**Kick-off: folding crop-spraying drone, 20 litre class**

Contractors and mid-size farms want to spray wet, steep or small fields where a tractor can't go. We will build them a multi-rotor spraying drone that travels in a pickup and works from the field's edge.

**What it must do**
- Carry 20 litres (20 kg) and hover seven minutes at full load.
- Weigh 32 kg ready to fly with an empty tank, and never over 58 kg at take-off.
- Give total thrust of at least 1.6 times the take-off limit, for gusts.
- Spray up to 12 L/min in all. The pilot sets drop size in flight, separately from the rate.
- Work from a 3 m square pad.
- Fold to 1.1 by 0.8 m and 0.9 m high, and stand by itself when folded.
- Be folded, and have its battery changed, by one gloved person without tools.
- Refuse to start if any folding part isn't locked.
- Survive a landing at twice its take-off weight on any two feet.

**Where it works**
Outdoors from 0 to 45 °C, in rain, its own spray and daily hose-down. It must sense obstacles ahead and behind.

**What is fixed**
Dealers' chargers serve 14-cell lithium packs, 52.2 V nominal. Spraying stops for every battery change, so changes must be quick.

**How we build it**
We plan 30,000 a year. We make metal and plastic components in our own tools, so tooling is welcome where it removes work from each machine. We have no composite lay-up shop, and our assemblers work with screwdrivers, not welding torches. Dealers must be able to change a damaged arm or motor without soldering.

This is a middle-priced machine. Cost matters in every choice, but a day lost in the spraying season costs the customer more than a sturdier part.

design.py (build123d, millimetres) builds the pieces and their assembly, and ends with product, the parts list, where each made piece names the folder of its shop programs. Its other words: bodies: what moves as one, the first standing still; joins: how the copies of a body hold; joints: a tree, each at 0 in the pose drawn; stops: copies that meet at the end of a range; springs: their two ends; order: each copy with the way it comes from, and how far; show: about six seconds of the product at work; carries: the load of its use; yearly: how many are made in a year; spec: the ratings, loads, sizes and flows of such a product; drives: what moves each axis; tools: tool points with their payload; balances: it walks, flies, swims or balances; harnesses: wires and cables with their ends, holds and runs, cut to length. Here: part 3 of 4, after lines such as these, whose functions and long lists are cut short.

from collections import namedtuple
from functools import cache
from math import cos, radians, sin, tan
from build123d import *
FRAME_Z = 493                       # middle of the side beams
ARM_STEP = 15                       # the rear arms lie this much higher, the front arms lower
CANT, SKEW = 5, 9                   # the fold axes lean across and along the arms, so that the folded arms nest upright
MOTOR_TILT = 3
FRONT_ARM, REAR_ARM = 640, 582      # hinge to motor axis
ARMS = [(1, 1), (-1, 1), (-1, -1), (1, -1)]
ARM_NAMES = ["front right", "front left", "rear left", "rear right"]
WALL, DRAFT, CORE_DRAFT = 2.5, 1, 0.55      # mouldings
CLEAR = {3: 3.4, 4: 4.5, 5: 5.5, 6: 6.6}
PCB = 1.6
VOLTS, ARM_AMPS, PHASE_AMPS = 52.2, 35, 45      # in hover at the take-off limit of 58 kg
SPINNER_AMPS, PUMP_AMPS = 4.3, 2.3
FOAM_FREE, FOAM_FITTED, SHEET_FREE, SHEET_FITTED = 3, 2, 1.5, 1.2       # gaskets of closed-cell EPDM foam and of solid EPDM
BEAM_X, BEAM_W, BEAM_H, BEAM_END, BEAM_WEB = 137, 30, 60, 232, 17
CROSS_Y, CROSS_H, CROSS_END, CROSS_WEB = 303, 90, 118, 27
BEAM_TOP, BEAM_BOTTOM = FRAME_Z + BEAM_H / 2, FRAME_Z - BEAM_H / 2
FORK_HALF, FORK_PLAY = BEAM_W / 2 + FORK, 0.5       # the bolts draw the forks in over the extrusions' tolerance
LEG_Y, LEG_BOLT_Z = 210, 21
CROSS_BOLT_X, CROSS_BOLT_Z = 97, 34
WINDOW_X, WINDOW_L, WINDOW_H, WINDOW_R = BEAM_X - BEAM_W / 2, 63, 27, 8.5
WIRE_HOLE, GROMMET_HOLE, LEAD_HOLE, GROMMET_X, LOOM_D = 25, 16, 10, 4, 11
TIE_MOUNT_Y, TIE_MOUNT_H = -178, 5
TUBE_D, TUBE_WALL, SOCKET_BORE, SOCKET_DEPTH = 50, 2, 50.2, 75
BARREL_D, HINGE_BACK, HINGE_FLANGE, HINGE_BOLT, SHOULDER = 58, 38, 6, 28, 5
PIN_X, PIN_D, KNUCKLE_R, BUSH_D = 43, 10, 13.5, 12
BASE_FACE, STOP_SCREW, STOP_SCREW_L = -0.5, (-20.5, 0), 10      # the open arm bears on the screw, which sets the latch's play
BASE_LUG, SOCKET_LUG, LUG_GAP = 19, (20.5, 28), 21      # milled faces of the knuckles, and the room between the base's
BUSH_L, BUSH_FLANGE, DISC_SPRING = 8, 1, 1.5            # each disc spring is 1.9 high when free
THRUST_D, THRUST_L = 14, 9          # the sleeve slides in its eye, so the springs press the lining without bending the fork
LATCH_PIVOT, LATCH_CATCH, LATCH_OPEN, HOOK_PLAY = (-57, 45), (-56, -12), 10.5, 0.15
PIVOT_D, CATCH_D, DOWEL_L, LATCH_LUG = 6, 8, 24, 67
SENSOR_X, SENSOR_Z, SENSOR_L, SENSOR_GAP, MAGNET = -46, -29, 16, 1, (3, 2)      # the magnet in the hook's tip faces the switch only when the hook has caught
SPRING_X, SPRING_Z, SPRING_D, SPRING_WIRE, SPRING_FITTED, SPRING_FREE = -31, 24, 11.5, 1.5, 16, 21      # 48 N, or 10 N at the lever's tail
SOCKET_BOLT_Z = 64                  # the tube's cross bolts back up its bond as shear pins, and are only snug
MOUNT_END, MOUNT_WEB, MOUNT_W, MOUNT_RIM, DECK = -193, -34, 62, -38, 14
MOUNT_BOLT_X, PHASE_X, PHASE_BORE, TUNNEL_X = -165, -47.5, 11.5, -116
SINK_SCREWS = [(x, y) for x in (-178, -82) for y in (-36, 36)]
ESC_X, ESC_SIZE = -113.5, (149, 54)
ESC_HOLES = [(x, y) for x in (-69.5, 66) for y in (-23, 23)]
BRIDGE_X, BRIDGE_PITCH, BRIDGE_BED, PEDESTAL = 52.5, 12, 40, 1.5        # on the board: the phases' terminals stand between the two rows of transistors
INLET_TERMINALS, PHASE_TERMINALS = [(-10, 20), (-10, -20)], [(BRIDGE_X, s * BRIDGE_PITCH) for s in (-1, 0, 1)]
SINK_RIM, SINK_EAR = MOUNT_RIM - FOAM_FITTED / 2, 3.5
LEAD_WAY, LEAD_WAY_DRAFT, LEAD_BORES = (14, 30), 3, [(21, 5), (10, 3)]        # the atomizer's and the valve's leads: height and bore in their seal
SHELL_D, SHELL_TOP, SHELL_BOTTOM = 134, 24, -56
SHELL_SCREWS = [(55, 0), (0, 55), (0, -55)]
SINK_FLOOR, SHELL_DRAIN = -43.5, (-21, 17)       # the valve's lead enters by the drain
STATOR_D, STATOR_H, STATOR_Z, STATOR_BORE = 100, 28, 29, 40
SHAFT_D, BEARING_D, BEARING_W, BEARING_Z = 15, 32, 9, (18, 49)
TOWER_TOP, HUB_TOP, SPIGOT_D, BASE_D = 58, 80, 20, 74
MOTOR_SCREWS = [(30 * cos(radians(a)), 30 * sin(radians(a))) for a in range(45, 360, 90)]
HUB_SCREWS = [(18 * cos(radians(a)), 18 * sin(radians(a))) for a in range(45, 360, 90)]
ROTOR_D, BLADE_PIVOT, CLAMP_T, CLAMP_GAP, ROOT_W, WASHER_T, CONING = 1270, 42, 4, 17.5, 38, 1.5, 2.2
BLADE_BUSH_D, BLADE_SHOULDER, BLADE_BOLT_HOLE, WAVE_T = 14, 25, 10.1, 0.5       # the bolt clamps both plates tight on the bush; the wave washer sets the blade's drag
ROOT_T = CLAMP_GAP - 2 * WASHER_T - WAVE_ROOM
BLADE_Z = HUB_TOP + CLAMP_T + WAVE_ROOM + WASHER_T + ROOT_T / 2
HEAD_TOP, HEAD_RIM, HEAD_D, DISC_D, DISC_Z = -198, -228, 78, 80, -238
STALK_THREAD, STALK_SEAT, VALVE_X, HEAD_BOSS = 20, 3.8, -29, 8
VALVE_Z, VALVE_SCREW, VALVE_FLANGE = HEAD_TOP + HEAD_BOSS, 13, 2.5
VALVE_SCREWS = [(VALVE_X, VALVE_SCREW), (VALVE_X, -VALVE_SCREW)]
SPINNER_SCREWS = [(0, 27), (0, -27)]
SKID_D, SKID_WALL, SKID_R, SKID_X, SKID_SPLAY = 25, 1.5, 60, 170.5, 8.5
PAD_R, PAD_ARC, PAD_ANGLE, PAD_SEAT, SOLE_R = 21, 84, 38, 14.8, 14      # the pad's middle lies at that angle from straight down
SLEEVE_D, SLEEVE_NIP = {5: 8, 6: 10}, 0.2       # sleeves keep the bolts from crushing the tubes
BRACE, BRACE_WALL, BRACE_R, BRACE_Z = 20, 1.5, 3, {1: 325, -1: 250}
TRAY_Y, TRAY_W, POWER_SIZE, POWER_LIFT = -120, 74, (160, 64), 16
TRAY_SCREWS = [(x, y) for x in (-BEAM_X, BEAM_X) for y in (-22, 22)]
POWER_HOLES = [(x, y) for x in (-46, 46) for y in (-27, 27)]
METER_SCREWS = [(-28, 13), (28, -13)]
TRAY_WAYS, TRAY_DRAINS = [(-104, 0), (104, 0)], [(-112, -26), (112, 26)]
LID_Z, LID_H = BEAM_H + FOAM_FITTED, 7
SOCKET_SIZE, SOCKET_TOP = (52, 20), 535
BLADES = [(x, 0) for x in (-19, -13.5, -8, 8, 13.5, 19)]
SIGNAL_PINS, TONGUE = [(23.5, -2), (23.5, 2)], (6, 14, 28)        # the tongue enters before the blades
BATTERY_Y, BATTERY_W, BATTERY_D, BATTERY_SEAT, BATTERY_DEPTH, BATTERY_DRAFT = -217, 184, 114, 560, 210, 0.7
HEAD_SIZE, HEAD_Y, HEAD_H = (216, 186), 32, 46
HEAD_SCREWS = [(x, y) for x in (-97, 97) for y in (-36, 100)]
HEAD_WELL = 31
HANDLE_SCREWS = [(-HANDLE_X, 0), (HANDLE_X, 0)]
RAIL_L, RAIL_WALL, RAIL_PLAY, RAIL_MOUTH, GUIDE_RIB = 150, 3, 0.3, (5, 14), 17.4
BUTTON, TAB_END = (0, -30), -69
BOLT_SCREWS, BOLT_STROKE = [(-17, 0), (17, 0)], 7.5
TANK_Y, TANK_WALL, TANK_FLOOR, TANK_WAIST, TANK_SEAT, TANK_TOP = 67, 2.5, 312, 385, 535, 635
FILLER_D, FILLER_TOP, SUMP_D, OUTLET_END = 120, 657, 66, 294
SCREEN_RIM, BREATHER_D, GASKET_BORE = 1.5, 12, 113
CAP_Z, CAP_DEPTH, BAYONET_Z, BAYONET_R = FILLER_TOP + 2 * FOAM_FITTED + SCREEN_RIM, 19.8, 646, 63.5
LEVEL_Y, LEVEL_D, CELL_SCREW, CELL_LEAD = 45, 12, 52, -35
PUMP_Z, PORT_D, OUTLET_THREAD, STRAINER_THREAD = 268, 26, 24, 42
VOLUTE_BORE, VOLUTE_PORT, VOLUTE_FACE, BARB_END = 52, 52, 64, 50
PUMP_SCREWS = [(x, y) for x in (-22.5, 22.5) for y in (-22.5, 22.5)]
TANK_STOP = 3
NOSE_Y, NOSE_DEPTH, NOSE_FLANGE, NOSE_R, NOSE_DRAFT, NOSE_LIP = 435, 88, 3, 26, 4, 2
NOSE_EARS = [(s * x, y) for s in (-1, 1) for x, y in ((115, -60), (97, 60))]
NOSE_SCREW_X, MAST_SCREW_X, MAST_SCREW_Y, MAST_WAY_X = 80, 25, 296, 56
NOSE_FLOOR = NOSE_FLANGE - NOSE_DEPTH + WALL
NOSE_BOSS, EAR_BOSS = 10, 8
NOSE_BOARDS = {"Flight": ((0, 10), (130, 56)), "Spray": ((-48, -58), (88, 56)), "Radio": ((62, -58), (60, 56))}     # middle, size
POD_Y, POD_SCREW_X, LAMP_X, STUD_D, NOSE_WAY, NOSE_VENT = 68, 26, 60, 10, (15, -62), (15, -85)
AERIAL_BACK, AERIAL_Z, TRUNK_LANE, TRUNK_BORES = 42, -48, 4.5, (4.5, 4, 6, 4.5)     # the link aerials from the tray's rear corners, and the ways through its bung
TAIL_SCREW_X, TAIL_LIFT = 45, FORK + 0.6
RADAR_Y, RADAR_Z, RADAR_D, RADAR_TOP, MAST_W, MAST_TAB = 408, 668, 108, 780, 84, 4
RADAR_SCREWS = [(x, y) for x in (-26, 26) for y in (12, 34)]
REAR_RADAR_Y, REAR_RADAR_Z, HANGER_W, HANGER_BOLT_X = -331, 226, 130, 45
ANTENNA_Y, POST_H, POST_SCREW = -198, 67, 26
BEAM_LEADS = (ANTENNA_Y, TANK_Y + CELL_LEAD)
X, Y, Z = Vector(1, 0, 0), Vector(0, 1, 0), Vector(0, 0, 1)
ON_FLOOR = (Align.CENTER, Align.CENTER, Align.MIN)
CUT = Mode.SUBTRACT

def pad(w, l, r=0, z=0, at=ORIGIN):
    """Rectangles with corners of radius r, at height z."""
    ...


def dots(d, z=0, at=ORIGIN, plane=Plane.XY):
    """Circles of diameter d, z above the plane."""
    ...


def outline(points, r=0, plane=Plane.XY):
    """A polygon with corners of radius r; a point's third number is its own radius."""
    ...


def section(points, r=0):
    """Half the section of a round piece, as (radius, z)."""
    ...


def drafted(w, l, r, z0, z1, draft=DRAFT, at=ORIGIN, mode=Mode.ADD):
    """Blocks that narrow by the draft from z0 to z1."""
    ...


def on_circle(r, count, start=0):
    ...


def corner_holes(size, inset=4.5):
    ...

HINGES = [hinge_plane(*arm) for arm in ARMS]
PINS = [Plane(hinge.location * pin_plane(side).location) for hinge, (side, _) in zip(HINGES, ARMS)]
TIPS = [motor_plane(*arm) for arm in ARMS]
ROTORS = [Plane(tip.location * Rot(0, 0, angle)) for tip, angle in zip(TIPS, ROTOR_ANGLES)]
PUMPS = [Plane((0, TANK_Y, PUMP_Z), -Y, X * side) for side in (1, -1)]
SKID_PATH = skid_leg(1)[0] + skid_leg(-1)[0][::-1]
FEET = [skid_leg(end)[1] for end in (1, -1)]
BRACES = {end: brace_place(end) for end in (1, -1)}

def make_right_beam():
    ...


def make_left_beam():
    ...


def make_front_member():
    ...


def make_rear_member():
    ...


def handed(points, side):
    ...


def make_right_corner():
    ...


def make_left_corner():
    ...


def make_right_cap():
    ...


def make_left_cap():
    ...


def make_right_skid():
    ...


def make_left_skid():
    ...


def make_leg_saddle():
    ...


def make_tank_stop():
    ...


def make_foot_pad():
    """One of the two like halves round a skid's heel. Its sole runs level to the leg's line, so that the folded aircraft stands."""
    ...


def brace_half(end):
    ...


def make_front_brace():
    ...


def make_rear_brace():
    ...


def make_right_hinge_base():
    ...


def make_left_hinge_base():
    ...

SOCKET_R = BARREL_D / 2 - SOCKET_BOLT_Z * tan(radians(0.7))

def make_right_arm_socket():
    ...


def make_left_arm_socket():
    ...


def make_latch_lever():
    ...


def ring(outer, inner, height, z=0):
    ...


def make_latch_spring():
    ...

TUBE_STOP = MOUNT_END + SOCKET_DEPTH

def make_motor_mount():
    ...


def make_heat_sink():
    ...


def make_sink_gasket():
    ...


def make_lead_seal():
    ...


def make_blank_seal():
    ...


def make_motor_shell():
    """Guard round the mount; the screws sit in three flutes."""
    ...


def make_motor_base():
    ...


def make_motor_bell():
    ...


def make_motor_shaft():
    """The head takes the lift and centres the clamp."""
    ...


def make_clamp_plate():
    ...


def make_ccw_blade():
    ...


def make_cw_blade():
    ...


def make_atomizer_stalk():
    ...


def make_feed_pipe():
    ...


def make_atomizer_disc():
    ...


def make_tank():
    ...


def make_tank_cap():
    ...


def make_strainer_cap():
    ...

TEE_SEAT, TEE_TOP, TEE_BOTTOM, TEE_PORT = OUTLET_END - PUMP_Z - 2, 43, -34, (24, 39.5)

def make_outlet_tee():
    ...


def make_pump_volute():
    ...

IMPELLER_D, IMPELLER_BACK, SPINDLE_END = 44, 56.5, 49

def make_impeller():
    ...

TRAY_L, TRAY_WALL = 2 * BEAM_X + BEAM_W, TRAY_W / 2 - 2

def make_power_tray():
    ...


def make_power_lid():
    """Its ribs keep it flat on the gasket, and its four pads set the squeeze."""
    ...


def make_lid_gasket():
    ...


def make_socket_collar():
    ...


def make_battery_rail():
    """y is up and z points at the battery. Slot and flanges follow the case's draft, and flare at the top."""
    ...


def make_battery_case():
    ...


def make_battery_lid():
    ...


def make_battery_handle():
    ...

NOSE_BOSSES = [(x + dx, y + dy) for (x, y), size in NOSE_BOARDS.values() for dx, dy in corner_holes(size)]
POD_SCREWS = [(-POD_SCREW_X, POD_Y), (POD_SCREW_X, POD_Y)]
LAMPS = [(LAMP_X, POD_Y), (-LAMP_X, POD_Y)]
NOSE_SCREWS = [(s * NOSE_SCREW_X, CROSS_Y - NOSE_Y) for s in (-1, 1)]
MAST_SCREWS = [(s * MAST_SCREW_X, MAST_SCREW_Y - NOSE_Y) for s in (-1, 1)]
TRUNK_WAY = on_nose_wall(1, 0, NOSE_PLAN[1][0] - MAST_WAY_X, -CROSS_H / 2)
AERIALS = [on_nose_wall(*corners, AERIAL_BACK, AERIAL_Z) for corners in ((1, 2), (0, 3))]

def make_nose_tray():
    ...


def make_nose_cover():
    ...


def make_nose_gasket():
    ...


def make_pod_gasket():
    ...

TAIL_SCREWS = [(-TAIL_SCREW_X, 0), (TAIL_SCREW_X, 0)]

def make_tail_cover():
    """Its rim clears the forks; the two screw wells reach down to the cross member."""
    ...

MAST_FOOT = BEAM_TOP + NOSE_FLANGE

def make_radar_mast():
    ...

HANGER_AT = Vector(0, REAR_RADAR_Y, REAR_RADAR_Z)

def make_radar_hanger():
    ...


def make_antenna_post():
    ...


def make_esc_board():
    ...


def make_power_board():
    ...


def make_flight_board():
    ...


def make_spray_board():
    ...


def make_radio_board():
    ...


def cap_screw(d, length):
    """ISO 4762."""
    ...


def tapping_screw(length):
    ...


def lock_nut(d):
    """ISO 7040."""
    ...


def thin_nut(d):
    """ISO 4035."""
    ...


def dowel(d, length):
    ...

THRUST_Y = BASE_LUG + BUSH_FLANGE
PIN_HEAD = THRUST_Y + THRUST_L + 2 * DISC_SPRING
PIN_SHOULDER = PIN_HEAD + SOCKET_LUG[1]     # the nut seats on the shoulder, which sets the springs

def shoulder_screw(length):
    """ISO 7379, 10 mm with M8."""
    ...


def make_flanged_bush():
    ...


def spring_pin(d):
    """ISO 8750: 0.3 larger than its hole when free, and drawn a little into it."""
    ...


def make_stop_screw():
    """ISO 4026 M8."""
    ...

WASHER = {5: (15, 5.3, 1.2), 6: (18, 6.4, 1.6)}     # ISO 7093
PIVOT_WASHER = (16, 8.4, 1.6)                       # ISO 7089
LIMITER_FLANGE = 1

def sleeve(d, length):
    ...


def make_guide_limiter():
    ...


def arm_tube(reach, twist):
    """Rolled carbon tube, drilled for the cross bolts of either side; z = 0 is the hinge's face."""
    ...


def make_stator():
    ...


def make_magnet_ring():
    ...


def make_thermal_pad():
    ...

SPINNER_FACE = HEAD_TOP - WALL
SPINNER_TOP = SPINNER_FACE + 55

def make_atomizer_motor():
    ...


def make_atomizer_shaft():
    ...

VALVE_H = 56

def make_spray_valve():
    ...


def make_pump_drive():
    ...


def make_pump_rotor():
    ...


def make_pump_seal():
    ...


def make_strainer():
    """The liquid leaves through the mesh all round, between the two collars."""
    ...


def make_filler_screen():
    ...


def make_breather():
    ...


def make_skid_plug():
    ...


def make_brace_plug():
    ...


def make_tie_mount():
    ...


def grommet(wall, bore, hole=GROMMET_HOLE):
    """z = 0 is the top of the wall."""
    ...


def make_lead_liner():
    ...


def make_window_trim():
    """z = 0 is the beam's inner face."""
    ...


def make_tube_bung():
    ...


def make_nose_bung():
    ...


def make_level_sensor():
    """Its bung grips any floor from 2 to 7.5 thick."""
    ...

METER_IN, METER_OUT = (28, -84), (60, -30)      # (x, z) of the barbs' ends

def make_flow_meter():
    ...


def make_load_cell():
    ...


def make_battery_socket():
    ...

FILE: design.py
def make_cell_pack():
    """Pouch cells with their management board and its switch on top, and flexible bus bars out to the receptacle, which floats in the case."""
    plug, mouth = [(0, TRAY_Y - BATTERY_Y)], SOCKET_TOP + 1 - BATTERY_SEAT
    with BuildPart() as pack:
        extrude(pad(170, 96, 12, WALL - BATTERY_DEPTH, [(0, 2)]), BATTERY_DEPTH + 18)
        extrude(pad(SOCKET_SIZE[0], 70, 0, 8, [(0, 68)]), 10)
        extrude(dots(12, 0, [BUTTON]), HEAD_H - 1.5)
        extrude(pad(SOCKET_SIZE[0] + 6, SOCKET_SIZE[1] + 6, 3, mouth, plug), 20 - mouth)
        extrude(pad(1.5, 13, 0, mouth, [(x, plug[0][1]) for x, _ in BLADES]), 19, mode=CUT)
        drafted(3.5, 15, 0, mouth, mouth + 2, 30, [(x, plug[0][1]) for x, _ in BLADES], CUT)
        extrude(dots(1.5, mouth, [(x, plug[0][1] + y) for x, y in SIGNAL_PINS]), 13, mode=CUT)
        extrude(pad(TONGUE[0] + 0.2, TONGUE[1] + 0.2, 0, mouth, plug), TONGUE[2], mode=CUT)
        drafted(TONGUE[0] + 3, TONGUE[1] + 3, 0, mouth, mouth + 3, 30, plug, CUT)
    return pack.part


LATCH_SEAT = FRAME_Z + ARM_STEP + CROSS_H / 2
BOLT_Z, BOLT_TIP = BATTERY_SEAT + 3.7 - LATCH_SEAT, CROSS_Y + BATTERY_Y + TAB_END + 5.5


def make_battery_latch():
    with BuildPart() as case:
        extrude(pad(44, 14, 4), 3)
        extrude(pad(20, 30, 2), BOLT_Z + 8)
        extrude(pad(15, 25, 1), BOLT_Z - 2.1, mode=CUT)
        extrude(pad(12.2, 30, 0, BOLT_Z - 0.1), 6.2, mode=CUT)
        extrude(pad(8.2, 5 + BOLT_STROKE, 0, BOLT_Z, [(0, -BOLT_STROKE / 2)]), 8, mode=CUT)
        extrude(dots(CLEAR[4], 0, BOLT_SCREWS), 3, mode=CUT)
    return case.part


def make_latch_bolt():
    """The battery's tab pushes it back by its bevel."""
    with BuildPart() as bolt:
        extrude(outline([(-7, BOLT_Z), (BOLT_TIP, BOLT_Z), (BOLT_TIP, BOLT_Z + 0.4), (BOLT_TIP - 6.2, BOLT_Z + 6), (-7, BOLT_Z + 6)], 0, Plane.YZ), 6, both=True)
        extrude(pad(8, 5, 1, BOLT_Z), 20)
    return bolt.part


def make_front_radar():
    r, h = RADAR_D / 2, RADAR_TOP - RADAR_Z
    with BuildPart() as radar:
        revolve(section([(0, 0), (r - 4, 0), (r, 6), (r, 26), (r - 2, 26), (r - 2, 28), (r, 28), (r - 4, h, 18), (0, h)]), Axis.Z)
        extrude(dots(4, 0, RADAR_SCREWS), 9, mode=CUT)
    return radar.part


def make_rear_radar():
    with BuildPart() as radar:
        extrude(section([(-78, 0), (-80, -62), (-66, -108), (66, -108), (80, -62), (78, 0)], 14), 32, both=True)
        fillet(radar.faces().filter_by(Axis.Y).edges(), 9)
        extrude(dots(4, 0, [(-HANGER_BOLT_X, 0), (HANGER_BOLT_X, 0)]), -9, mode=CUT)
    return radar.part


def make_camera_pod():
    """A stereo pair and the pilot camera look ahead, a second pair looks down."""
    with BuildPart() as pod:
        extrude(pad(88, 52, 12), -50)
        fillet(pod.edges().group_by(Axis.Z)[0], 8)
        for d, x in ((14, -26), (22, 0), (14, 26)):
            extrude(dots(d, -20, [(x, -26)], Plane.XZ), -11)
            extrude(dots(d - 4, -29, [(x, -26)], Plane.XZ), -2, mode=CUT)
        extrude(dots(12, -50, [(-26, 0), (26, 0)]), 1.5, mode=CUT)
        extrude(dots(4, 0, [(x, 0) for x, _ in POD_SCREWS]), -9, mode=CUT)
    return pod.part


STUD_L = 10


def make_lamp():
    with BuildPart() as lamp:
        extrude(pad(28, 40, 6), -42)
        fillet(lamp.edges().group_by(Axis.Z)[0], 5)
        extrude(dots(22, -14, [(0, -23)], Plane.XZ), -10)
        extrude(dots(18, -22, [(0, -23)], Plane.XZ), -2, mode=CUT)
        extrude(dots(STUD_D), STUD_L)
    return lamp.part


def make_antenna():
    with BuildPart() as antenna:
        revolve(section([(0, -STUD_L), (STUD_D / 2, -STUD_L), (STUD_D / 2, 0), (13.5, 0), (13.5, 12), (11, 56, 6), (0, 56)]), Axis.Z)
    return antenna.part


def make_link_aerial():
    with BuildPart() as aerial:
        revolve(section([(0, -STUD_L), (STUD_D / 2, -STUD_L), (STUD_D / 2, 0), (8, 0), (7, 21, 3), (0, 21)]), Axis.Z)
        with Locations(Pos(0, 0, 12) * Rot(0, 76, 0)):
            Cone(5, 4, 110, align=ON_FLOOR)
    return aerial.part


# ---------------------------------------------------------------- places

UP, DOWN = Rot(0, 0, 0), Rot(180, 0, 0)
TO_X, FROM_X, TO_Y, FROM_Y = Rot(0, 90, 0), Rot(0, -90, 0), Rot(-90, 0, 0), Rot(90, 0, 0)      # where a piece's z points


def spots(points, z, turn=UP):
    return [Pos(x, y, z) * turn for x, y in points]


def each(frames, *places):
    """Every place in every frame."""
    return [frame * place for frame in frames for place in places]


def copies(piece, places):
    return [place * piece for place in places]


AT_HINGE, AT_PIN, AT_TIP, AT_ROTOR, AT_PUMP = ([plane.location for plane in planes] for planes in (HINGES, PINS, TIPS, ROTORS, PUMPS))
AT_STALK = AT_TIP[2:]

AT_BLADE = each(AT_ROTOR, Pos(BLADE_PIVOT, 0, BLADE_Z), Rot(0, 0, 180) * Pos(BLADE_PIVOT, 0, BLADE_Z))
AT_TUBE = [Plane(hinge.origin, tip.y_dir, hinge.z_dir).location for hinge, tip in zip(HINGES, TIPS)]
AT_END = [Pos(0, 0, FRAME_Z) * turn * Pos(0, CROSS_Y, -ARM_STEP) for turn in (UP, DOWN)]
AT_CORNER = {side: each(AT_END, Pos(side * BEAM_X, 0, 0)) for side in (1, -1)}
AT_CAP = {side: each(AT_CORNER[side], Pos(0, 0, CROSS_H / 2)) + each(AT_CORNER[-side], Pos(0, 0, -CROSS_H / 2) * Rot(0, 180, 0)) for side in (1, -1)}
AT_CROSS_BOLT = each(AT_END, *[Pos(s * CROSS_BOLT_X, 0, t * CROSS_BOLT_Z) for s in (-1, 1) for t in (-1, 1)])
AT_SKID = [UP, Rot(0, 0, 180)]
AT_LEG = [Pos(0, end * LEG_Y, FRAME_Z) * turn for end in (1, -1) for turn in AT_SKID]
AT_LEG_BOLT = each(AT_LEG, Pos(0, 0, LEG_BOLT_Z), Pos(0, 0, -LEG_BOLT_Z))
AT_FOOT = each(AT_SKID, *[foot.location for foot in FEET])
AT_BRACE_BOLT = [plane.location * Pos(s * x, 0, 0) for plane, x in BRACES.values() for s in (-1, 1)]
AT_HANGER_BOLT = [BRACES[-1][0].location * Pos(s * HANGER_BOLT_X, 0, 0) for s in (-1, 1)]
AT_POST, AT_CELL = ([Pos(side * BEAM_X, y, BEAM_TOP) for side in (1, -1)] for y in (ANTENNA_Y, TANK_Y))
AT_TRAY, AT_BATTERY, AT_TANK, AT_NOSE = Pos(0, TRAY_Y, BEAM_BOTTOM), Pos(0, BATTERY_Y, BATTERY_SEAT), Pos(0, TANK_Y, 0), Pos(0, NOSE_Y, BEAM_TOP)
AT_TAIL = Pos(0, -CROSS_Y - BEAM_W / 2 - TAIL_LIFT, FRAME_Z + ARM_STEP) * FROM_Y
AT_BOARD = {name: AT_NOSE * Pos(*middle, NOSE_FLOOR + NOSE_BOSS) for name, (middle, _) in NOSE_BOARDS.items()}
AT_HANDLE = AT_BATTERY * Pos(0, 0, 3 + HEAD_H)
MOUNT_SIDE = MOUNT_W / 2 + (MOUNT_RIM + 3) * tan(radians(DRAFT))
AT_TIE = spots([(-BEAM_X, TIE_MOUNT_Y), (BEAM_X, TIE_MOUNT_Y)], BEAM_BOTTOM, DOWN) + [
    tip * Pos(-125, 0, MOUNT_RIM) * Rot(0, 0, turn) * Pos(MOUNT_W / 2, 0, 0) * Rot(0, 90 - DRAFT, 0) * Pos(-20, 0, 0) for tip, turn in zip(AT_STALK, (90, -90))]
AT_LATCH = Pos(0, -CROSS_Y, LATCH_SEAT)
SKID_FACE, SADDLE_BACK, FORK_FACE = SKID_X + SKID_D / 2, BEAM_X + FORK_HALF, BEAM_X - FORK_HALF
AT_LEAD_WAY = each(AT_TIP, Plane((MOUNT_WEB, 0, MOUNT_RIM), Y, X).location)
AT_AERIAL, AT_BUNG = [AT_NOSE * wall.location for wall in AERIALS], AT_NOSE * TRUNK_WAY.location * Pos(0, 0, -WALL) * DOWN
CLAMP_LOW, COVER_Z, POD_Z = HUB_TOP + CLAMP_T - BLADE_Z, NOSE_FLANGE + FOAM_FITTED, NOSE_FLOOR - WALL - SHEET_FITTED
FOAM_SINKS = (FOAM_FREE - FOAM_FITTED) / 2

if __name__ == "__main__":
    assembly = Compound(children=[
        Pos(BEAM_X, 0, FRAME_Z) * make_right_beam(),  # Right beam-1
        Pos(-BEAM_X, 0, FRAME_Z) * make_left_beam(),  # Left beam-1
        *copies(make_window_trim(), [Plane((side * WINDOW_X, TRAY_Y, FRAME_Z), Y, X * side).location for side in (1, -1)]),  # Window trim
        *copies(make_lead_liner(), spots([(side * BEAM_X, y) for side in (1, -1) for y in BEAM_LEADS], BEAM_TOP)),  # Lead grommet
        AT_END[0] * make_front_member(),  # Front cross member-1
        AT_END[1] * DOWN * make_rear_member(),  # Rear cross member-1
        *copies(make_right_corner(), AT_CORNER[1]),  # Right corner
        *copies(make_left_corner(), AT_CORNER[-1]),  # Left corner
        *copies(make_right_cap(), AT_CAP[1]),  # Right corner cap
        *copies(make_left_cap(), AT_CAP[-1]),  # Left corner cap
        *copies(cap_screw(6, 45), each(AT_CROSS_BOLT, Pos(0, FORK_HALF, 0) * TO_Y)),  # Corner bolt
        *copies(lock_nut(6), each(AT_CROSS_BOLT, Pos(0, -FORK_HALF, 0) * FROM_Y)),  # Corner nut
        AT_SKID[0] * make_right_skid(),  # Right skid-1
        AT_SKID[1] * make_left_skid(),  # Left skid-1
        *copies(make_skid_plug(), each(AT_SKID, Pos(SKID_PATH[0]), Pos(SKID_PATH[-1]))),  # Skid plug
        *copies(make_leg_saddle(), each(AT_LEG, Pos(SKID_X, 0, 0))),  # Skid saddle
        *copies(make_battery_rail(), each(AT_LEG[2:], Plane((FORK_FACE, 0, BATTERY_SEAT - FRAME_Z), -Y, -X).location)),  # Battery guide
        *copies(make_guide_limiter(), each(AT_LEG_BOLT[4:], Pos(FORK_FACE, 0, 0) * FROM_X)),  # Guide limiter
        *copies(make_tank_stop(), [Pos(0, LEG_Y, FRAME_Z) * Rot(0, turn, 0) * Pos(FORK_FACE, 0, 0) for turn in (0, 180)]),  # Tank stop
        *copies(sleeve(6, SKID_FACE - SADDLE_BACK - SLEEVE_NIP), each(AT_LEG_BOLT, Pos(SADDLE_BACK, 0, 0) * TO_X)),  # Skid sleeve
        *copies(ring(*WASHER[6]), each(AT_LEG_BOLT, Pos(SKID_FACE, 0, 0) * TO_X)),  # Skid washer
        *copies(cap_screw(6, 80), each(AT_LEG_BOLT, Pos(SKID_FACE + WASHER[6][2], 0, 0) * TO_X)),  # Skid bolt
        *copies(lock_nut(6), each(AT_LEG_BOLT[:4], Pos(FORK_FACE - TANK_STOP, 0, 0) * FROM_X)),  # Skid nut
        *copies(lock_nut(6), each(AT_LEG_BOLT[4:], Pos(FORK_FACE - RAIL_WALL - LIMITER_FLANGE, 0, 0) * FROM_X)),  # Skid nut
        *copies(make_foot_pad(), each(AT_FOOT, UP, DOWN)),  # Skid pad
        *copies(cap_screw(4, 35), each(AT_FOOT, Pos(SKID_R, 0, PAD_SEAT))),  # Pad screw
        *copies(lock_nut(4), each(AT_FOOT, Pos(SKID_R, 0, -PAD_SEAT) * DOWN)),  # Pad nut
        BRACES[1][0].location * make_front_brace(),  # Front brace-1
        BRACES[-1][0].location * make_rear_brace(),  # Rear brace-1
        *copies(make_brace_plug(), [BRACES[end][0].location * turn * Pos(0, 0, brace_half(end)) for end in (1, -1) for turn in (TO_X, FROM_X)]),  # Brace plug
        *copies(sleeve(5, BRACE + SKID_D - SLEEVE_NIP), each(AT_BRACE_BOLT, Pos(0, 0, BRACE / 2) * DOWN)),  # Brace sleeve
        *copies(ring(*WASHER[5]), each(AT_BRACE_BOLT, Pos(0, 0, BRACE / 2), Pos(0, 0, -BRACE / 2 - SKID_D) * DOWN)),  # Brace washer
        *copies(cap_screw(5, 55), each(AT_BRACE_BOLT, Pos(0, 0, BRACE / 2 + WASHER[5][2]))),  # Brace bolt
        *copies(lock_nut(5), each(AT_BRACE_BOLT, Pos(0, 0, -BRACE / 2 - SKID_D - WASHER[5][2]) * DOWN)),  # Brace nut
        AT_TRAY * make_power_tray(),  # Power tray-1
        *copies(Box(FOAM_FREE, 4, BEAM_H), each([AT_TRAY], *spots(corner_holes((2 * WINDOW_X - FOAM_FITTED, 2 * TRAY_WALL + 0.2), 0), BEAM_H / 2))),  # Wall strip
        AT_TRAY * Pos(0, 0, BEAM_H - FOAM_SINKS) * make_lid_gasket(),  # Lid gasket-1
        AT_TRAY * Pos(0, 0, LID_Z) * make_power_lid(),  # Power lid-1
        AT_TRAY * Pos(0, 0, LID_Z + LID_H) * make_socket_collar(),  # Socket collar-1
        *copies(cap_screw(4, 8), each([AT_TRAY], *spots(TRAY_SCREWS, -3, DOWN))),  # Tray screw
        *copies(cap_screw(4, 10), each([AT_TRAY], *spots(TRAY_SCREWS, LID_Z + WALL))),  # Lid screw
        AT_TRAY * Pos(0, 0, POWER_LIFT) * make_power_board(),  # Power board-1
        *copies(cap_screw(3, 8), each([AT_TRAY], *spots(POWER_HOLES, POWER_LIFT + PCB))),  # Power board screw
        AT_TRAY * Pos(0, 0, POWER_LIFT + PCB) * make_battery_socket(),  # Power socket-1
        AT_TRAY * Pos(0, 0, -3) * make_flow_meter(),  # Flow meter-1
        *copies(cap_screw(4, 10), each([AT_TRAY], *spots(METER_SCREWS, 0))),  # Meter screw
        *copies(grommet(3, 4), each([AT_TRAY], *spots(TRAY_WAYS, 0))),  # Tray grommet
        *copies(make_tie_mount(), AT_TIE),  # Tie mount
        AT_TAIL * make_tail_cover(),  # Tail cover-1
        *copies(tapping_screw(9.5), each([AT_TAIL], *spots(TAIL_SCREWS, WALL - TAIL_LIFT))),  # Tail screw
        *copies(make_right_hinge_base(), AT_HINGE[::3]),  # Right hinge base
        *copies(make_left_hinge_base(), AT_HINGE[1:3]),  # Left hinge base
        *copies(cap_screw(6, 16), each(AT_HINGE, *spots(corner_holes((2 * HINGE_BOLT,) * 2, 0), HINGE_FLANGE - HINGE_BACK))),  # Hinge screw
        *copies(grommet(4, LOOM_D), each(AT_HINGE, Pos(GROMMET_X, 0, -HINGE_BACK))),  # Arm grommet
        *copies(ring(BUSH_D, PIN_D + 0.04, -BUSH_L, BASE_LUG - 0.1), each(AT_PIN, FROM_Y)),  # Hinge bush
        *copies(make_flanged_bush(), each(AT_PIN, TO_Y)),  # Hinge flanged bush
        *copies(ring(24, PIN_D + 0.2, SOCKET_LUG[0] - BASE_LUG, BASE_LUG), each(AT_PIN, FROM_Y)),  # Hinge friction washer
        *copies(spring_pin(CATCH_D), each(AT_HINGE, Pos(LATCH_CATCH[0], -DOWEL_L / 2, LATCH_CATCH[1]) * TO_Y)),  # Catch pin
        *copies(make_stop_screw(), each(AT_HINGE, Pos(*STOP_SCREW, 0))),  # Stop screw
        *copies(dowel(5, SENSOR_L), each(AT_HINGE, Pos(SENSOR_X, 0, SENSOR_Z) * DOWN)),  # Arm lock sensor
        *copies(make_right_arm_socket(), AT_HINGE[::3]),  # Right arm socket
        *copies(make_left_arm_socket(), AT_HINGE[1:3]),  # Left arm socket
        *copies(ring(THRUST_D - 0.03, PIN_D + 0.02, THRUST_L, THRUST_Y), each(AT_PIN, TO_Y)),  # Hinge sleeve
        *copies(ring(23, 10.2, -DISC_SPRING), each(AT_PIN, Pos(0, PIN_HEAD - DISC_SPRING, 0) * TO_Y, Pos(0, PIN_HEAD, 0) * TO_Y)),  # Hinge disc spring
        *copies(shoulder_screw(PIN_SHOULDER), each(AT_PIN, Pos(0, PIN_HEAD, 0) * TO_Y)),  # Hinge pin
        *copies(lock_nut(8), each(AT_PIN, Pos(0, -SOCKET_LUG[1], 0) * FROM_Y)),  # Hinge nut
        *copies(make_latch_lever(), each(AT_HINGE, FROM_Y)),  # Latch lever
        *copies(dowel(*MAGNET), each(AT_HINGE, Pos(SENSOR_X, 0, SENSOR_Z + SENSOR_GAP + 0.2))),  # Sensor magnet
        *copies(spring_pin(PIVOT_D), each(AT_HINGE, Pos(LATCH_PIVOT[0], -DOWEL_L / 2, LATCH_PIVOT[1]) * TO_Y)),  # Latch pivot
        *copies(make_latch_spring(), each(AT_HINGE, Pos(SPRING_X, 0, SPRING_Z) * FROM_X)),  # Latch spring
        *copies(arm_tube(FRONT_ARM, CANT - MOTOR_TILT), AT_TUBE[:2]),  # Front arm tube
        *copies(arm_tube(REAR_ARM, CANT + MOTOR_TILT), AT_TUBE[2:]),  # Rear arm tube
        *copies(cap_screw(5, 65), each(AT_HINGE, Pos(0, SOCKET_R + 0.02, SOCKET_BOLT_Z) * TO_Y)),  # Root bolt
        *copies(lock_nut(5), each(AT_HINGE, Pos(0, -SOCKET_R - 0.02, SOCKET_BOLT_Z) * FROM_Y)),  # Root nut
        *copies(make_motor_mount(), AT_TIP),  # Motor mount
        *copies(make_tube_bung(), each(AT_TIP, Pos(TUBE_STOP, 0, 0) * TO_X)),  # Tube bung
        *copies(cap_screw(5, 70), each(AT_TIP, Pos(MOUNT_BOLT_X, MOUNT_SIDE, 0) * TO_Y)),  # Mount bolt
        *copies(lock_nut(5), each(AT_TIP, Pos(MOUNT_BOLT_X, -MOUNT_SIDE, 0) * FROM_Y)),  # Mount nut
        *copies(make_esc_board(), each(AT_TIP, Pos(ESC_X, 0, MOUNT_RIM - PCB))),  # Speed controller board
        *copies(cap_screw(3, 8), each(AT_TIP, *[Pos(ESC_X, 0, 0) * p for p in spots(ESC_HOLES, MOUNT_RIM)])),  # Controller screw
        *copies(make_thermal_pad(), each(AT_TIP, Pos(ESC_X + BRIDGE_X, 0, SINK_FLOOR + PEDESTAL))),  # Thermal pad
        *copies(make_heat_sink(), AT_TIP),  # Heat sink
        *copies(make_sink_gasket(), each(AT_TIP, Pos(ESC_X, 0, SINK_RIM - FOAM_SINKS / 2))),  # Sink gasket
        *copies(cap_screw(4, 12), each(AT_TIP, *spots(SINK_SCREWS, SINK_RIM - SINK_EAR, DOWN))),  # Sink screw
        *copies(grommet(2.4, PHASE_BORE, GROMMET_HOLE + 0.4), each(AT_TIP, Pos(PHASE_X, 0, DECK))),  # Phase grommet
        *copies(make_blank_seal(), AT_LEAD_WAY[:2]),  # Blank seal
        *copies(make_lead_seal(), AT_LEAD_WAY[2:]),  # Lead seal
        *copies(make_motor_shell(), AT_TIP),  # Motor shell
        *copies(cap_screw(4, 10), each(AT_TIP, *spots(SHELL_SCREWS, MOUNT_RIM - WALL, DOWN))),  # Shell screw
        *copies(make_motor_base(), AT_TIP),  # Motor base
        *copies(cap_screw(6, 14), each(AT_TIP, *spots(MOTOR_SCREWS, DECK - 4, DOWN))),  # Motor screw
        *copies(make_stator(), AT_TIP),  # Stator
        *copies(ring(BEARING_D, 21, BEARING_W), each(AT_TIP, *[Pos(0, 0, z) for z in BEARING_Z])),  # Bearing outer ring
        *copies(ring(20.4, SHAFT_D, BEARING_W), each(AT_TIP, *[Pos(0, 0, z) for z in BEARING_Z])),  # Bearing inner ring
        *copies(ring(19, SHAFT_D + 0.1, BEARING_Z[1] - BEARING_Z[0] - BEARING_W, BEARING_Z[0] + BEARING_W), AT_TIP),  # Bearing spacer
        *copies(make_magnet_ring(), AT_ROTOR),  # Magnet ring
        *copies(make_motor_bell(), AT_ROTOR),  # Motor bell
        *copies(make_motor_shaft(), AT_ROTOR),  # Motor shaft
        *copies(ring(*WASHER[6]), each(AT_ROTOR, Pos(0, 0, BEARING_Z[0]) * DOWN)),  # Shaft retainer
        *copies(cap_screw(6, 14), each(AT_ROTOR, Pos(0, 0, BEARING_Z[0] - WASHER[6][2]) * DOWN)),  # Retainer screw
        *copies(make_clamp_plate(), each(AT_ROTOR, Pos(0, 0, HUB_TOP), Pos(0, 0, HUB_TOP + CLAMP_T + CLAMP_GAP))),  # Clamp plate
        *copies(cap_screw(5, 16), each(AT_ROTOR, *spots(HUB_SCREWS, HUB_TOP + CLAMP_T))),  # Hub screw
        *copies(ring(BLADE_BUSH_D, BLADE_BOLT_HOLE, CLAMP_GAP, CLAMP_LOW), AT_BLADE),  # Pivot bush
        *copies(ring(28, 15, WAVE_T), each(AT_BLADE, Pos(0, 0, CLAMP_LOW))),  # Wave washer
        *copies(ring(26, BLADE_BUSH_D + 0.2, WASHER_T, ROOT_T / 2), each(AT_BLADE, DOWN, UP)),  # Friction washer
        *copies(make_ccw_blade(), AT_BLADE[0:2] + AT_BLADE[4:6]),  # CCW propeller blade
        *copies(make_cw_blade(), AT_BLADE[2:4] + AT_BLADE[6:8]),  # CW propeller blade
        *copies(shoulder_screw(BLADE_SHOULDER), each(AT_BLADE, Pos(0, 0, CLAMP_LOW + CLAMP_GAP + CLAMP_T))),  # Pivot bolt
        *copies(ring(*PIVOT_WASHER), each(AT_BLADE, Pos(0, 0, CLAMP_LOW - CLAMP_T) * DOWN)),  # Pivot washer
        *copies(lock_nut(8), each(AT_BLADE, Pos(0, 0, CLAMP_LOW - CLAMP_T - PIVOT_WASHER[2]) * DOWN)),  # Pivot nut
        *copies(make_atomizer_stalk(), AT_STALK),  # Atomizer stalk
        *copies(thin_nut(STALK_THREAD), each(AT_STALK, Pos(0, 0, SHELL_BOTTOM + STALK_SEAT))),  # Stalk nut
        *copies(make_atomizer_motor(), AT_STALK),  # Atomizer motor
        *copies(make_atomizer_shaft(), AT_STALK),  # Atomizer shaft
        *copies(tapping_screw(13), each(AT_STALK, *spots(SPINNER_SCREWS, SPINNER_FACE - 3, DOWN))),  # Atomizer screw
        *copies(make_atomizer_disc(), AT_STALK),  # Atomizer disc
        *copies(cap_screw(3, 8), each(AT_STALK, Pos(0, 0, DISC_Z) * DOWN)),  # Disc screw
        *copies(make_spray_valve(), each(AT_STALK, Pos(VALVE_X, 0, VALVE_Z))),  # Spray valve
        *copies(tapping_screw(9.5), each(AT_STALK, *spots(VALVE_SCREWS, VALVE_Z + VALVE_FLANGE))),  # Valve screw
        *copies(make_feed_pipe(), AT_STALK),  # Feed pipe
        *copies(make_antenna_post(), AT_POST),  # Antenna post
        *copies(make_antenna(), each(AT_POST, Pos(0, 0, POST_H))),  # Positioning antenna
        *copies(thin_nut(STUD_D), each(AT_POST, Pos(0, 0, POST_H - WALL) * DOWN * Rot(0, 0, 30))),  # Antenna nut
        *copies(cap_screw(4, 8), each(AT_POST, *spots([(0, -POST_SCREW), (0, POST_SCREW)], 3))),  # Post screw
        *copies(make_load_cell(), AT_CELL),  # Weight sensor
        *copies(cap_screw(4, 10), each(AT_CELL, *spots([(0, -CELL_SCREW), (0, CELL_SCREW)], 5))),  # Weight sensor screw
        AT_TANK * make_tank(),  # Tank-1
        AT_TANK * Pos(0, 0, FILLER_TOP + FOAM_FITTED) * make_filler_screen(),  # Filler screen-1
        *copies(ring(FILLER_D - 1, GASKET_BORE, FOAM_FREE, -FOAM_FREE / 2), each([AT_TANK], Pos(0, 0, FILLER_TOP + FOAM_FITTED / 2), Pos(0, 0, CAP_Z - FOAM_FITTED / 2))),  # Filler gasket
        AT_TANK * Pos(0, 0, CAP_Z) * make_tank_cap(),  # Tank cap-1
        AT_TANK * Pos(0, 0, CAP_Z) * make_breather(),  # Breather-1
        AT_TANK * Pos(0, LEVEL_Y, TANK_FLOOR) * make_level_sensor(),  # Empty sensor-1
        AT_TANK * Pos(0, 0, PUMP_Z) * FROM_Y * make_outlet_tee(),  # Outlet tee-1
        AT_TANK * Pos(0, 0, PUMP_Z + TEE_SEAT) * ring(40, OUTLET_THREAD + 0.5, 2.5),  # Outlet gasket-1
        AT_TANK * Pos(0, 0, OUTLET_END + TANK_WALL) * thin_nut(OUTLET_THREAD),  # Outlet nut-1
        AT_TANK * Pos(0, 0, PUMP_Z + TEE_BOTTOM - 2) * make_strainer(),  # Strainer-1
        AT_TANK * Pos(0, 0, PUMP_Z + TEE_BOTTOM - 2) * ring(STRAINER_THREAD - 2, 35, 2.5),  # Strainer gasket-1
        AT_TANK * Pos(0, 0, PUMP_Z + TEE_BOTTOM - 2) * DOWN * make_strainer_cap(),  # Strainer cap-1
        *copies(ring(PORT_D - 2, 18, 2.5, TEE_PORT[0]), AT_PUMP),  # Pump gasket
        *copies(make_pump_volute(), AT_PUMP),  # Pump volute
        *copies(make_impeller(), AT_PUMP),  # Impeller
        *copies(cap_screw(3, 8), each(AT_PUMP, Pos(0, 0, SPINDLE_END - 2) * DOWN)),  # Impeller screw
        *copies(make_pump_drive(), AT_PUMP),  # Pump motor
        *copies(make_pump_rotor(), AT_PUMP),  # Pump spindle
        *copies(make_pump_seal(), each(AT_PUMP, Pos(0, 0, VOLUTE_FACE - 3))),  # Pump seal
        *copies(tapping_screw(13), each(AT_PUMP, *spots(PUMP_SCREWS, VOLUTE_FACE + 3))),  # Pump screw
        AT_BATTERY * make_battery_case(),  # Battery case-1
        AT_BATTERY * make_cell_pack(),  # Cell pack-1
        AT_BATTERY * Pos(0, 0, 3) * make_battery_lid(),  # Battery lid-1
        *copies(tapping_screw(13), each([AT_BATTERY], *spots(HEAD_SCREWS, HEAD_WELL, DOWN))),  # Case screw
        AT_HANDLE * make_battery_handle(),  # Battery handle-1
        *copies(ring(*WASHER[6]), each([AT_HANDLE], *spots(HANDLE_SCREWS, -WALL, DOWN))),  # Handle washer
        *copies(cap_screw(6, 16), each([AT_HANDLE], *spots(HANDLE_SCREWS, -WALL - WASHER[6][2], DOWN))),  # Handle screw
        AT_HANDLE * Pos(*BUTTON, 0) * grommet(WALL, 0),  # Button boot-1
        AT_LATCH * make_battery_latch(),  # Battery latch-1
        AT_LATCH * make_latch_bolt(),  # Latch bolt-1
        *copies(cap_screw(4, 8), each([AT_LATCH], *spots(BOLT_SCREWS, 3))),  # Latch screw
        AT_NOSE * make_nose_tray(),  # Nose tray-1
        *copies(cap_screw(4, 8), each([AT_NOSE], *spots(NOSE_SCREWS, NOSE_FLANGE))),  # Nose screw
        AT_NOSE * Pos(0, 0, NOSE_FLANGE - FOAM_SINKS) * make_nose_gasket(),  # Nose gasket-1
        AT_NOSE * Pos(0, 0, COVER_Z) * make_nose_cover(),  # Nose cover-1
        *copies(tapping_screw(13), each([AT_NOSE], *spots(NOSE_EARS, COVER_Z + WALL))),  # Cover screw
        AT_BUNG * make_nose_bung(),  # Nose bung-1
        AT_NOSE * Pos(*NOSE_VENT, NOSE_FLOOR) * Cylinder(5, 0.3, align=ON_FLOOR),  # Nose vent-1
        *copies(make_link_aerial(), AT_AERIAL),  # Link aerial
        *copies(thin_nut(STUD_D), each(AT_AERIAL, Pos(0, 0, -WALL) * DOWN)),  # Aerial nut
        AT_NOSE * Pos(*NOSE_WAY, NOSE_FLOOR) * grommet(WALL, 6),  # Nose grommet-1
        AT_BOARD["Flight"] * make_flight_board(),  # Flight board-1
        AT_BOARD["Spray"] * make_spray_board(),  # Spray board-1
        AT_BOARD["Radio"] * make_radio_board(),  # Radio board-1
        *copies(tapping_screw(9.5), each([AT_NOSE], *spots(NOSE_BOSSES, NOSE_FLOOR + NOSE_BOSS + PCB))),  # Board screw
        AT_NOSE * Pos(0, POD_Y, POD_Z - (SHEET_FREE - SHEET_FITTED) / 2) * make_pod_gasket(),  # Pod gasket-1
        AT_NOSE * Pos(0, POD_Y, POD_Z) * make_camera_pod(),  # Camera pod-1
        *copies(cap_screw(4, 10), each([AT_NOSE], *spots(POD_SCREWS, NOSE_FLOOR))),  # Pod screw
        *copies(make_lamp(), each([AT_NOSE], *spots(LAMPS, POD_Z))),  # Lamp
        *copies(thin_nut(STUD_D), each([AT_NOSE], *spots(LAMPS, NOSE_FLOOR))),  # Lamp nut
        Pos(0, MAST_SCREW_Y, MAST_FOOT) * make_radar_mast(),  # Radar mast-1
        *copies(cap_screw(4, 12), each([AT_NOSE], *spots(MAST_SCREWS, NOSE_FLANGE + MAST_TAB))),  # Mast screw
        Pos(0, RADAR_Y, RADAR_Z) * make_front_radar(),  # Front radar-1
        *copies(cap_screw(4, 10), each([Pos(0, RADAR_Y, RADAR_Z)], *spots(RADAR_SCREWS, -3, DOWN))),  # Radar screw
        Pos(HANGER_AT) * make_radar_hanger(),  # Radar hanger-1
        Pos(HANGER_AT) * make_rear_radar(),  # Rear radar-1
        *copies(cap_screw(4, 10), each([Pos(HANGER_AT)], *spots([(-HANGER_BOLT_X, 0), (HANGER_BOLT_X, 0)], 3))),  # Radar screw
        *copies(cap_screw(5, 30), each(AT_HANGER_BOLT, Pos(0, 0, BRACE / 2 + 3))),  # Hanger bolt
        *copies(sleeve(5, BRACE - BRACE_WALL), each(AT_HANGER_BOLT, Pos(0, 0, -BRACE / 2))),  # Hanger sleeve
        *copies(lock_nut(5), each(AT_HANGER_BOLT, Pos(0, 0, -BRACE / 2) * DOWN)),  # Hanger nut
    ])


# ---------------------------------------------------------------- wiring
# VBAT      52.2 V from the battery, 145 A in hover at 58 kg: power board > arm looms > speed controllers > phase leads > lift motors (sensorless)
# On each speed controller, from VBAT: LOGIC (1 A) > its own 12 V and 3.3 V; AUX (6.3 A) > atomizer; COIL (0.5 A) > valve, which shuts without power
# AVIONICS  VBAT behind 1 A > flight trunk in the left beam > the flight board's own 12 V > radio board; no other load hangs on it
# NOSE      VBAT behind 10 A > nose supply in the right beam > spray board > pumps (4 A each), front radar (1 A), lamps (1 A)
# SPARE     the spray board's 12 V > cameras, and through a diode the flight board, should AVIONICS fail
# RADAR     VBAT behind 1 A > rear radar; FUSED (1 A) > 5 V for antennas, weight and lock sensors, and behind 0.5 A the flow meter
# The lift motors have a CAN bus of their own, and a throttle pulse each as a second path; battery, spray board and sensors share the other bus.
# The remote controller stops the motors, a hook that has not caught bars arming, and the battery's button isolates all.

COLOURS = {"GND": "black", "CANH": "yellow", "CANL": "green", "MCANH": "yellow", "MCANL": "green",
           **dict.fromkeys(["VBAT", "AVIONICS", "AUX", "COIL", "NOSE", "PUMP1", "PUMP2", "METER", "RADAR", "LIGHT", "SPARE", "+12V>SPARE", "+12V", "+5V", "+3V3"], "red")}
CAN, MOTOR_BUS, THROTTLES = ["CANH", "CANL"], ["MCANH", "MCANL"], [f"THROTTLE{k}" for k in range(1, 5)]
FLIGHT_TRUNK = ["AVIONICS", "GND", *MOTOR_BUS, *THROTTLES]
POWER, FLIGHT, SPRAY, RADIO = (f"{name} board-1" for name in ("Power", "Flight", "Spray", "Radio"))

NOSE_TOP = BEAM_TOP + NOSE_FLOOR + NOSE_BOSS + PCB


def one(kind, k=0):
    return f"{kind}-{k + 1}"


def tube_of(k):
    return one("Front arm tube" if k < 2 else "Rear arm tube", k % 2)


def seal_of(k):
    return one("Blank seal" if k < 2 else "Lead seal", k % 2)


def plug(board, number, **more):
    return {"board": board, "ref": f"J{number}", "keyed": "label", **more}


def lead(copy, at, out, by="lead"):
    return {"on": copy, "by": by, "at": at, "out": out}


def taped(side, end, z):
    return {"wall": {"by": "tape", "on": "Power tray-1", "at": (side * 80, TRAY_Y + end * (TRAY_W / 2 - 4.6), z), "along": X}}


def within(plane, *points):
    return [plane.from_local_coords(point) for point in points]


def lug_on(k, number, way):
    """Under the screw of a terminal on the k-th speed controller."""
    return {"board": one("Speed controller board", k), "ref": f"J{number}", "by": "ring M4", "out": TIPS[k].x_dir * way, "row": TIPS[k].z_dir}


def twisted_pair(nets, first, second, pin=1):
    return {"kind": "2x0.14 twisted pair, silicone flex", "d": 2.2, "from": first, "to": second,
            "cores": [[net, str(pin + j), str(pin + j), COLOURS[net], 0.02] for j, net in enumerate(nets)]}


def link(name, after, first, second, way, nets, size, amps, holds=None, cover="sleeve"):
    """A harness of one run, from pin to pin; the first two carry the current, and a bus is a twisted pair."""
    bus = [net for net in nets if "CAN" in net]
    return {"name": name, "after": after, "ends": {"a": first, "b": second}, "holds": holds or {}, "runs": [{"via": ["a", *way, "b"], "cover": cover}],
            "wires": [[net, f"a.{pin}", f"b.{pin}", f"{size} {COLOURS.get(net, 'white')} silicone", amps if pin < 3 else 0.02] for pin, net in enumerate(nets, 1) if net not in bus],
            "cables": [twisted_pair(bus, "a", "b", nets.index(bus[0]) + 1)] if bus else []}


def arm_loom(k):
    """The loom is laid up with a twist, so the slack for the fold winds along the tube. Its lugs pass every hole, and the arm comes off without soldering."""
    (side, end), hinge, tip, esc = ARMS[k], HINGES[k], TIPS[k], one("Speed controller board", k)
    beam = [(side * x, TRAY_Y + end * y, z) for x, y, z in ((WINDOW_X, 16, 486), (137, 32, 487), (138, 58, 489))]
    to_root, to_tip, lane = (347, 664, [(side * 141, y, 485) for y in (0, 60, 120, 180)]) if end > 0 else (122, 605, [])
    length = (tip.origin - hinge.origin).length + MOUNT_BOLT_X - SOCKET_BOLT_Z
    coil = [(x, y, SOCKET_BOLT_Z + length * j / 16) for j, (x, y) in enumerate((on_circle(15, 6) * 3)[:15])]
    tails = [["tip", 108, *within(tip, (-100, s * 12, 2), (-82, s * 21, -2), (-76, s * 22, -15), (-88, s * 21, -28)), pole] for pole, s in (("plus", 1), ("minus", -1))]
    return {"name": f"{ARM_NAMES[k]} arm loom", "after": one("Hinge screw", 4 * k),
            "ends": {"power": plug(POWER, 2 + k), "bus": plug(POWER, 6 + k), "plus": lug_on(k, 1, 1), "minus": lug_on(k, 2, 1), "esc": plug(esc, 6)},
            "holds": {"fork": {"at": beam[2], "along": Y},
                      "root": {"by": one("Arm grommet", k), "at": hinge.from_local_coords((GROMMET_X, 0, -HINGE_BACK - 2)), "along": hinge.z_dir},
                      "tip": {"by": one("Tube bung", k), "after": one("Tube bung", k), "at": tip.from_local_coords((TUBE_STOP + 1.5, 0, 0)), "along": tip.x_dir}},
            "runs": [["power", 72, *beam[:2], "fork"],
                     {"via": ["fork", to_root, *lane, (side * 140, end * BEAM_END, FRAME_Z - end * 7), "root"], "cover": "braid"},
                     {"via": ["root", to_tip, *within(hinge, (10, 0, 0), *coil), *within(tip, (MOUNT_BOLT_X, 0, 11)), "tip"], "cover": "braid"},
                     *tails, ["tip", 90, *within(tip, (-104, 0, 10), (-92, 2, 18), (-90, 5, 6), (-106, 4, -6)), "esc"],
                     {"via": ["bus", 150, (side * 60, TRAY_Y + end * 26, 503), (side * 102, TRAY_Y + end * 20, 499), (side * 130, TRAY_Y + end * 26, 495), "fork"], "cover": "twisted"}],
            "wires": [["VBAT", "power.2", "plus.1", "6 mm2 red silicone", ARM_AMPS], ["GND>RETURN", "power.1", "minus.1", "6 mm2 black silicone", ARM_AMPS],
                      [f"{THROTTLES[k]}>THROTTLE", "bus.3", "esc.3", "AWG26 white silicone", 0.02]],
            "cables": [twisted_pair(MOTOR_BUS, "bus", "esc")]}


def phase_leads(k):
    tip = TIPS[k]
    loops = [{"via": ["deck", 108 if y else 106, *within(tip, (PHASE_X, 0, -10), *[(x - 86, y, z - 20) for x, z in on_circle(14, 8)[2:7]]), net], "dressed": True}
             for net, (_, y) in zip("UVW", PHASE_TERMINALS)]
    return {"name": f"{ARM_NAMES[k]} phases", "after": one("Hinge nut", k),
            "ends": {"motor": lead(one("Stator", k), tip.from_local_coords((PHASE_X, 0, STATOR_Z)), -tip.z_dir), **{net: lug_on(k, 3 + j, -1) for j, net in enumerate("UVW")}},
            "holds": {"deck": {"by": one("Phase grommet", k), "at": tip.from_local_coords((PHASE_X, 0, DECK - 1.2)), "along": tip.z_dir}},
            "runs": [{"via": ["motor", 16.2, "deck"], "cover": "shrink"}, *loops],
            "wires": [[net, f"{net}.1", f"motor.{pin}", "AWG10 black silicone", PHASE_AMPS] for pin, net in enumerate("UVW", 1)]}


def lock_lead(k):
    (side, end), hinge = ARMS[k], HINGES[k]
    way = [70, "wall", 474 if end > 0 else 236, (side * WINDOW_X, TRAY_Y + end * 25, 502), (side * 132, TRAY_Y + end * 45, 500), (side * 133, end * BEAM_END, FRAME_Z + end * 3),
           (side * 137, end * 270, FRAME_Z + end * 2), *within(hinge, (SENSOR_X + 3, 0, -58))]
    sensor = lead(one("Arm lock sensor", k), hinge.from_local_coords((SENSOR_X, 0, SENSOR_Z - SENSOR_L)), -hinge.z_dir)
    return link(f"{ARM_NAMES[k]} lock", one("Hinge screw", 4 * k), plug(POWER, 10 + k), sensor, way, ["+5V", "GND", f"LOCK{k + 1}"], "AWG28", 0.02, taped(side, end, 508))


def side_leads(k, side):
    name, cell_y = ("right", "left")[k], TANK_Y + CELL_LEAD
    scale = [80, "wall", 205, (side * WINDOW_X, TRAY_Y + 18, 502), (side * 140, TRAY_Y + 40, 504), (side * BEAM_X, cell_y - 14, 500), (side * BEAM_X, cell_y, 512)]
    aerial = [80, "wall", 200, (side * WINDOW_X, TRAY_Y - 18, 502), (side * 140, TRAY_Y - 40, 504), (side * BEAM_X, ANTENNA_Y + 14, 500),
              (side * BEAM_X, ANTENNA_Y, 512), (side * BEAM_X, ANTENNA_Y, 530)]
    return [link(f"{name} weight", one("Weight sensor", k), plug(POWER, 14 + k), lead(one("Weight sensor", k), (side * BEAM_X, cell_y, BEAM_TOP), -Z), scale,
                 ["+5V", "GND", f"CELL{k + 1}"], "AWG28", 0.02, taped(side, 1, 516)),
            link(f"{name} antenna", "Post screw-1", plug(POWER, 16 + k), lead(one("Positioning antenna", k), (side * BEAM_X, ANTENNA_Y, BEAM_TOP + POST_H - STUD_L), -Z), aerial,
                 ["+5V", "GND", *CAN], "AWG28", 0.12, taped(side, -1, 516))]


def to_nose(side, y, x, z, up):
    """From the power board through a beam, its corner and the front cross member; y, x, z: the lane in window and beam."""
    level = FRAME_Z - ARM_STEP + up * TRUNK_LANE
    way = [(75, TRAY_Y + y, 512), (WINDOW_X, TRAY_Y + y, 498), (x + 4, TRAY_Y + 40, 497), *[(x, along, z) for along in (-30, 60, 150, BEAM_END)], (134, 282, level),
           (CROSS_END, CROSS_Y - 4, level)]
    return [*handed(way, side), (MAST_WAY_X + side * 25, CROSS_Y - 5, level), (MAST_WAY_X + side * 5, CROSS_Y + 15, level), "bung"]


def through_bung(side, up):
    return {"bung": {"by": "Nose bung-1", "after": "Nose bung-1", "at": (AT_BUNG * Pos(-up * TRUNK_LANE, -side * TRUNK_LANE, -WALL / 2)).position, "along": TRUNK_WAY.z_dir}}


def through_seal(k, bore):
    at = (AT_LEAD_WAY[k] * Pos(0, LEAD_BORES[bore][0], -1.4)).position
    return {"seal": {"by": seal_of(k), "after": seal_of(k), "at": at, "along": TIPS[k].x_dir}}


def aerial_lead(k, way):
    stud = Plane(AT_AERIAL[k])
    return {"name": f"aerial lead {k + 1}", "after": "Aerial nut-2", "runs": [["a", *way, "b"]], "cables": [{"kind": "1.13 mm coax", "d": 1.13, "from": "a", "to": "b"}],
            "ends": {"a": lead(one("Link aerial", k), stud.from_local_coords((0, 0, -STUD_L)), -stud.z_dir), "b": plug(RADIO, 2 + k, exit=Y)}}


def tied(k):
    mount = Plane(AT_TIE[k])
    return {"tie": one("Tie mount", k), "at": mount.from_local_coords((0, 0, TIE_MOUNT_H + HOSE_D / 2 + 0.3)), "along": mount.y_dir}


def spray_head(k):
    """The leads and the hose of the atomizer under a rear arm."""
    name, side, hinge, tip, esc = ("left", "right")[k], 2 * k - 1, HINGES[k + 2], TIPS[k + 2], one("Speed controller board", k + 2)
    spinner = lead(one("Atomizer motor", k), tip.from_local_coords((0, 0, SPINNER_TOP)), tip.z_dir)
    valve = lead(one("Spray valve", k), tip.from_local_coords((VALVE_X - 12.5, 0, VALVE_Z + 34)), tip.z_dir)
    beside = (TUBE_D + HOSE_D) / 2 + 0.3
    ties = {hold: {"tie": tube_of(k + 2), "at": tip.from_local_coords((x, -side * beside * sin(radians(a)), -beside * cos(radians(a)))), "along": tip.x_dir}
            for hold, x, a in (("root", 150 - REAR_ARM, 30), ("middle", MOUNT_END - 90, 85))}
    hose = {"name": f"{name} arm hose", "after": "@tank",
            "ends": {"a": lead("Flow meter-1", (side * METER_OUT[0], TRAY_Y, METER_Z + METER_OUT[1]), X * side, "fitting"),
                     "b": lead(one("Spray valve", k), tip.from_local_coords((VALVE_X, 0, VALVE_Z + VALVE_H)), tip.z_dir, "fitting")},
            "holds": {"beam": tied(k), **ties, "mount": tied(k + 2)},
            "runs": [["a", 118, "beam", 328, (side * 145, -230, 445), *within(hinge, (15, -side * 60, 0)), "root", 156, "middle", 161, "mount", 195, "b"]],
            "cables": [HOSE]}
    return [link(f"{name} atomizer lead", one("Shell screw", 3 * k + 6), plug(esc, 7), spinner,
                 [70, *within(tip, (-60, -21, -4), (-52, -17, 5), (-48, -12, -8), (-46, -3, -16)), "seal", 152, *within(tip, (-15, 0, -18), (0, 0, -36), (0, 0, -60))],
                 ["AUX", "GND", "SPIN", "TACHO"], "AWG20", SPINNER_AMPS, through_seal(k + 2, 0)),
            link(f"{name} valve lead", one("Shell screw", 3 * k + 6), plug(esc, 8), valve,
                 [70, *within(tip, (-57, 22, -10), (-48, 17, -6), (-49, 9, -20), (-45, 2, -27)), "seal", 155, *within(tip, (*SHELL_DRAIN, -44), (*SHELL_DRAIN, -62), (-32, 15, -120))],
                 ["COIL", "VALVE"], "AWG24", 0.1, through_seal(k + 2, 1)), hose]


def pump_hose(k, side):
    return {"name": f"pump hose {k + 1}", "after": "@tank", "runs": [["a", 200, "b"]], "cables": [HOSE],
            "ends": {"a": lead(one("Pump volute", k), PUMPS[k].from_local_coords((BARB_END, 0, VOLUTE_PORT)), -Y, "fitting"),
                     "b": lead("Flow meter-1", (side * METER_IN[0], TRAY_Y, METER_Z + METER_IN[1]), -Z, "fitting")}}
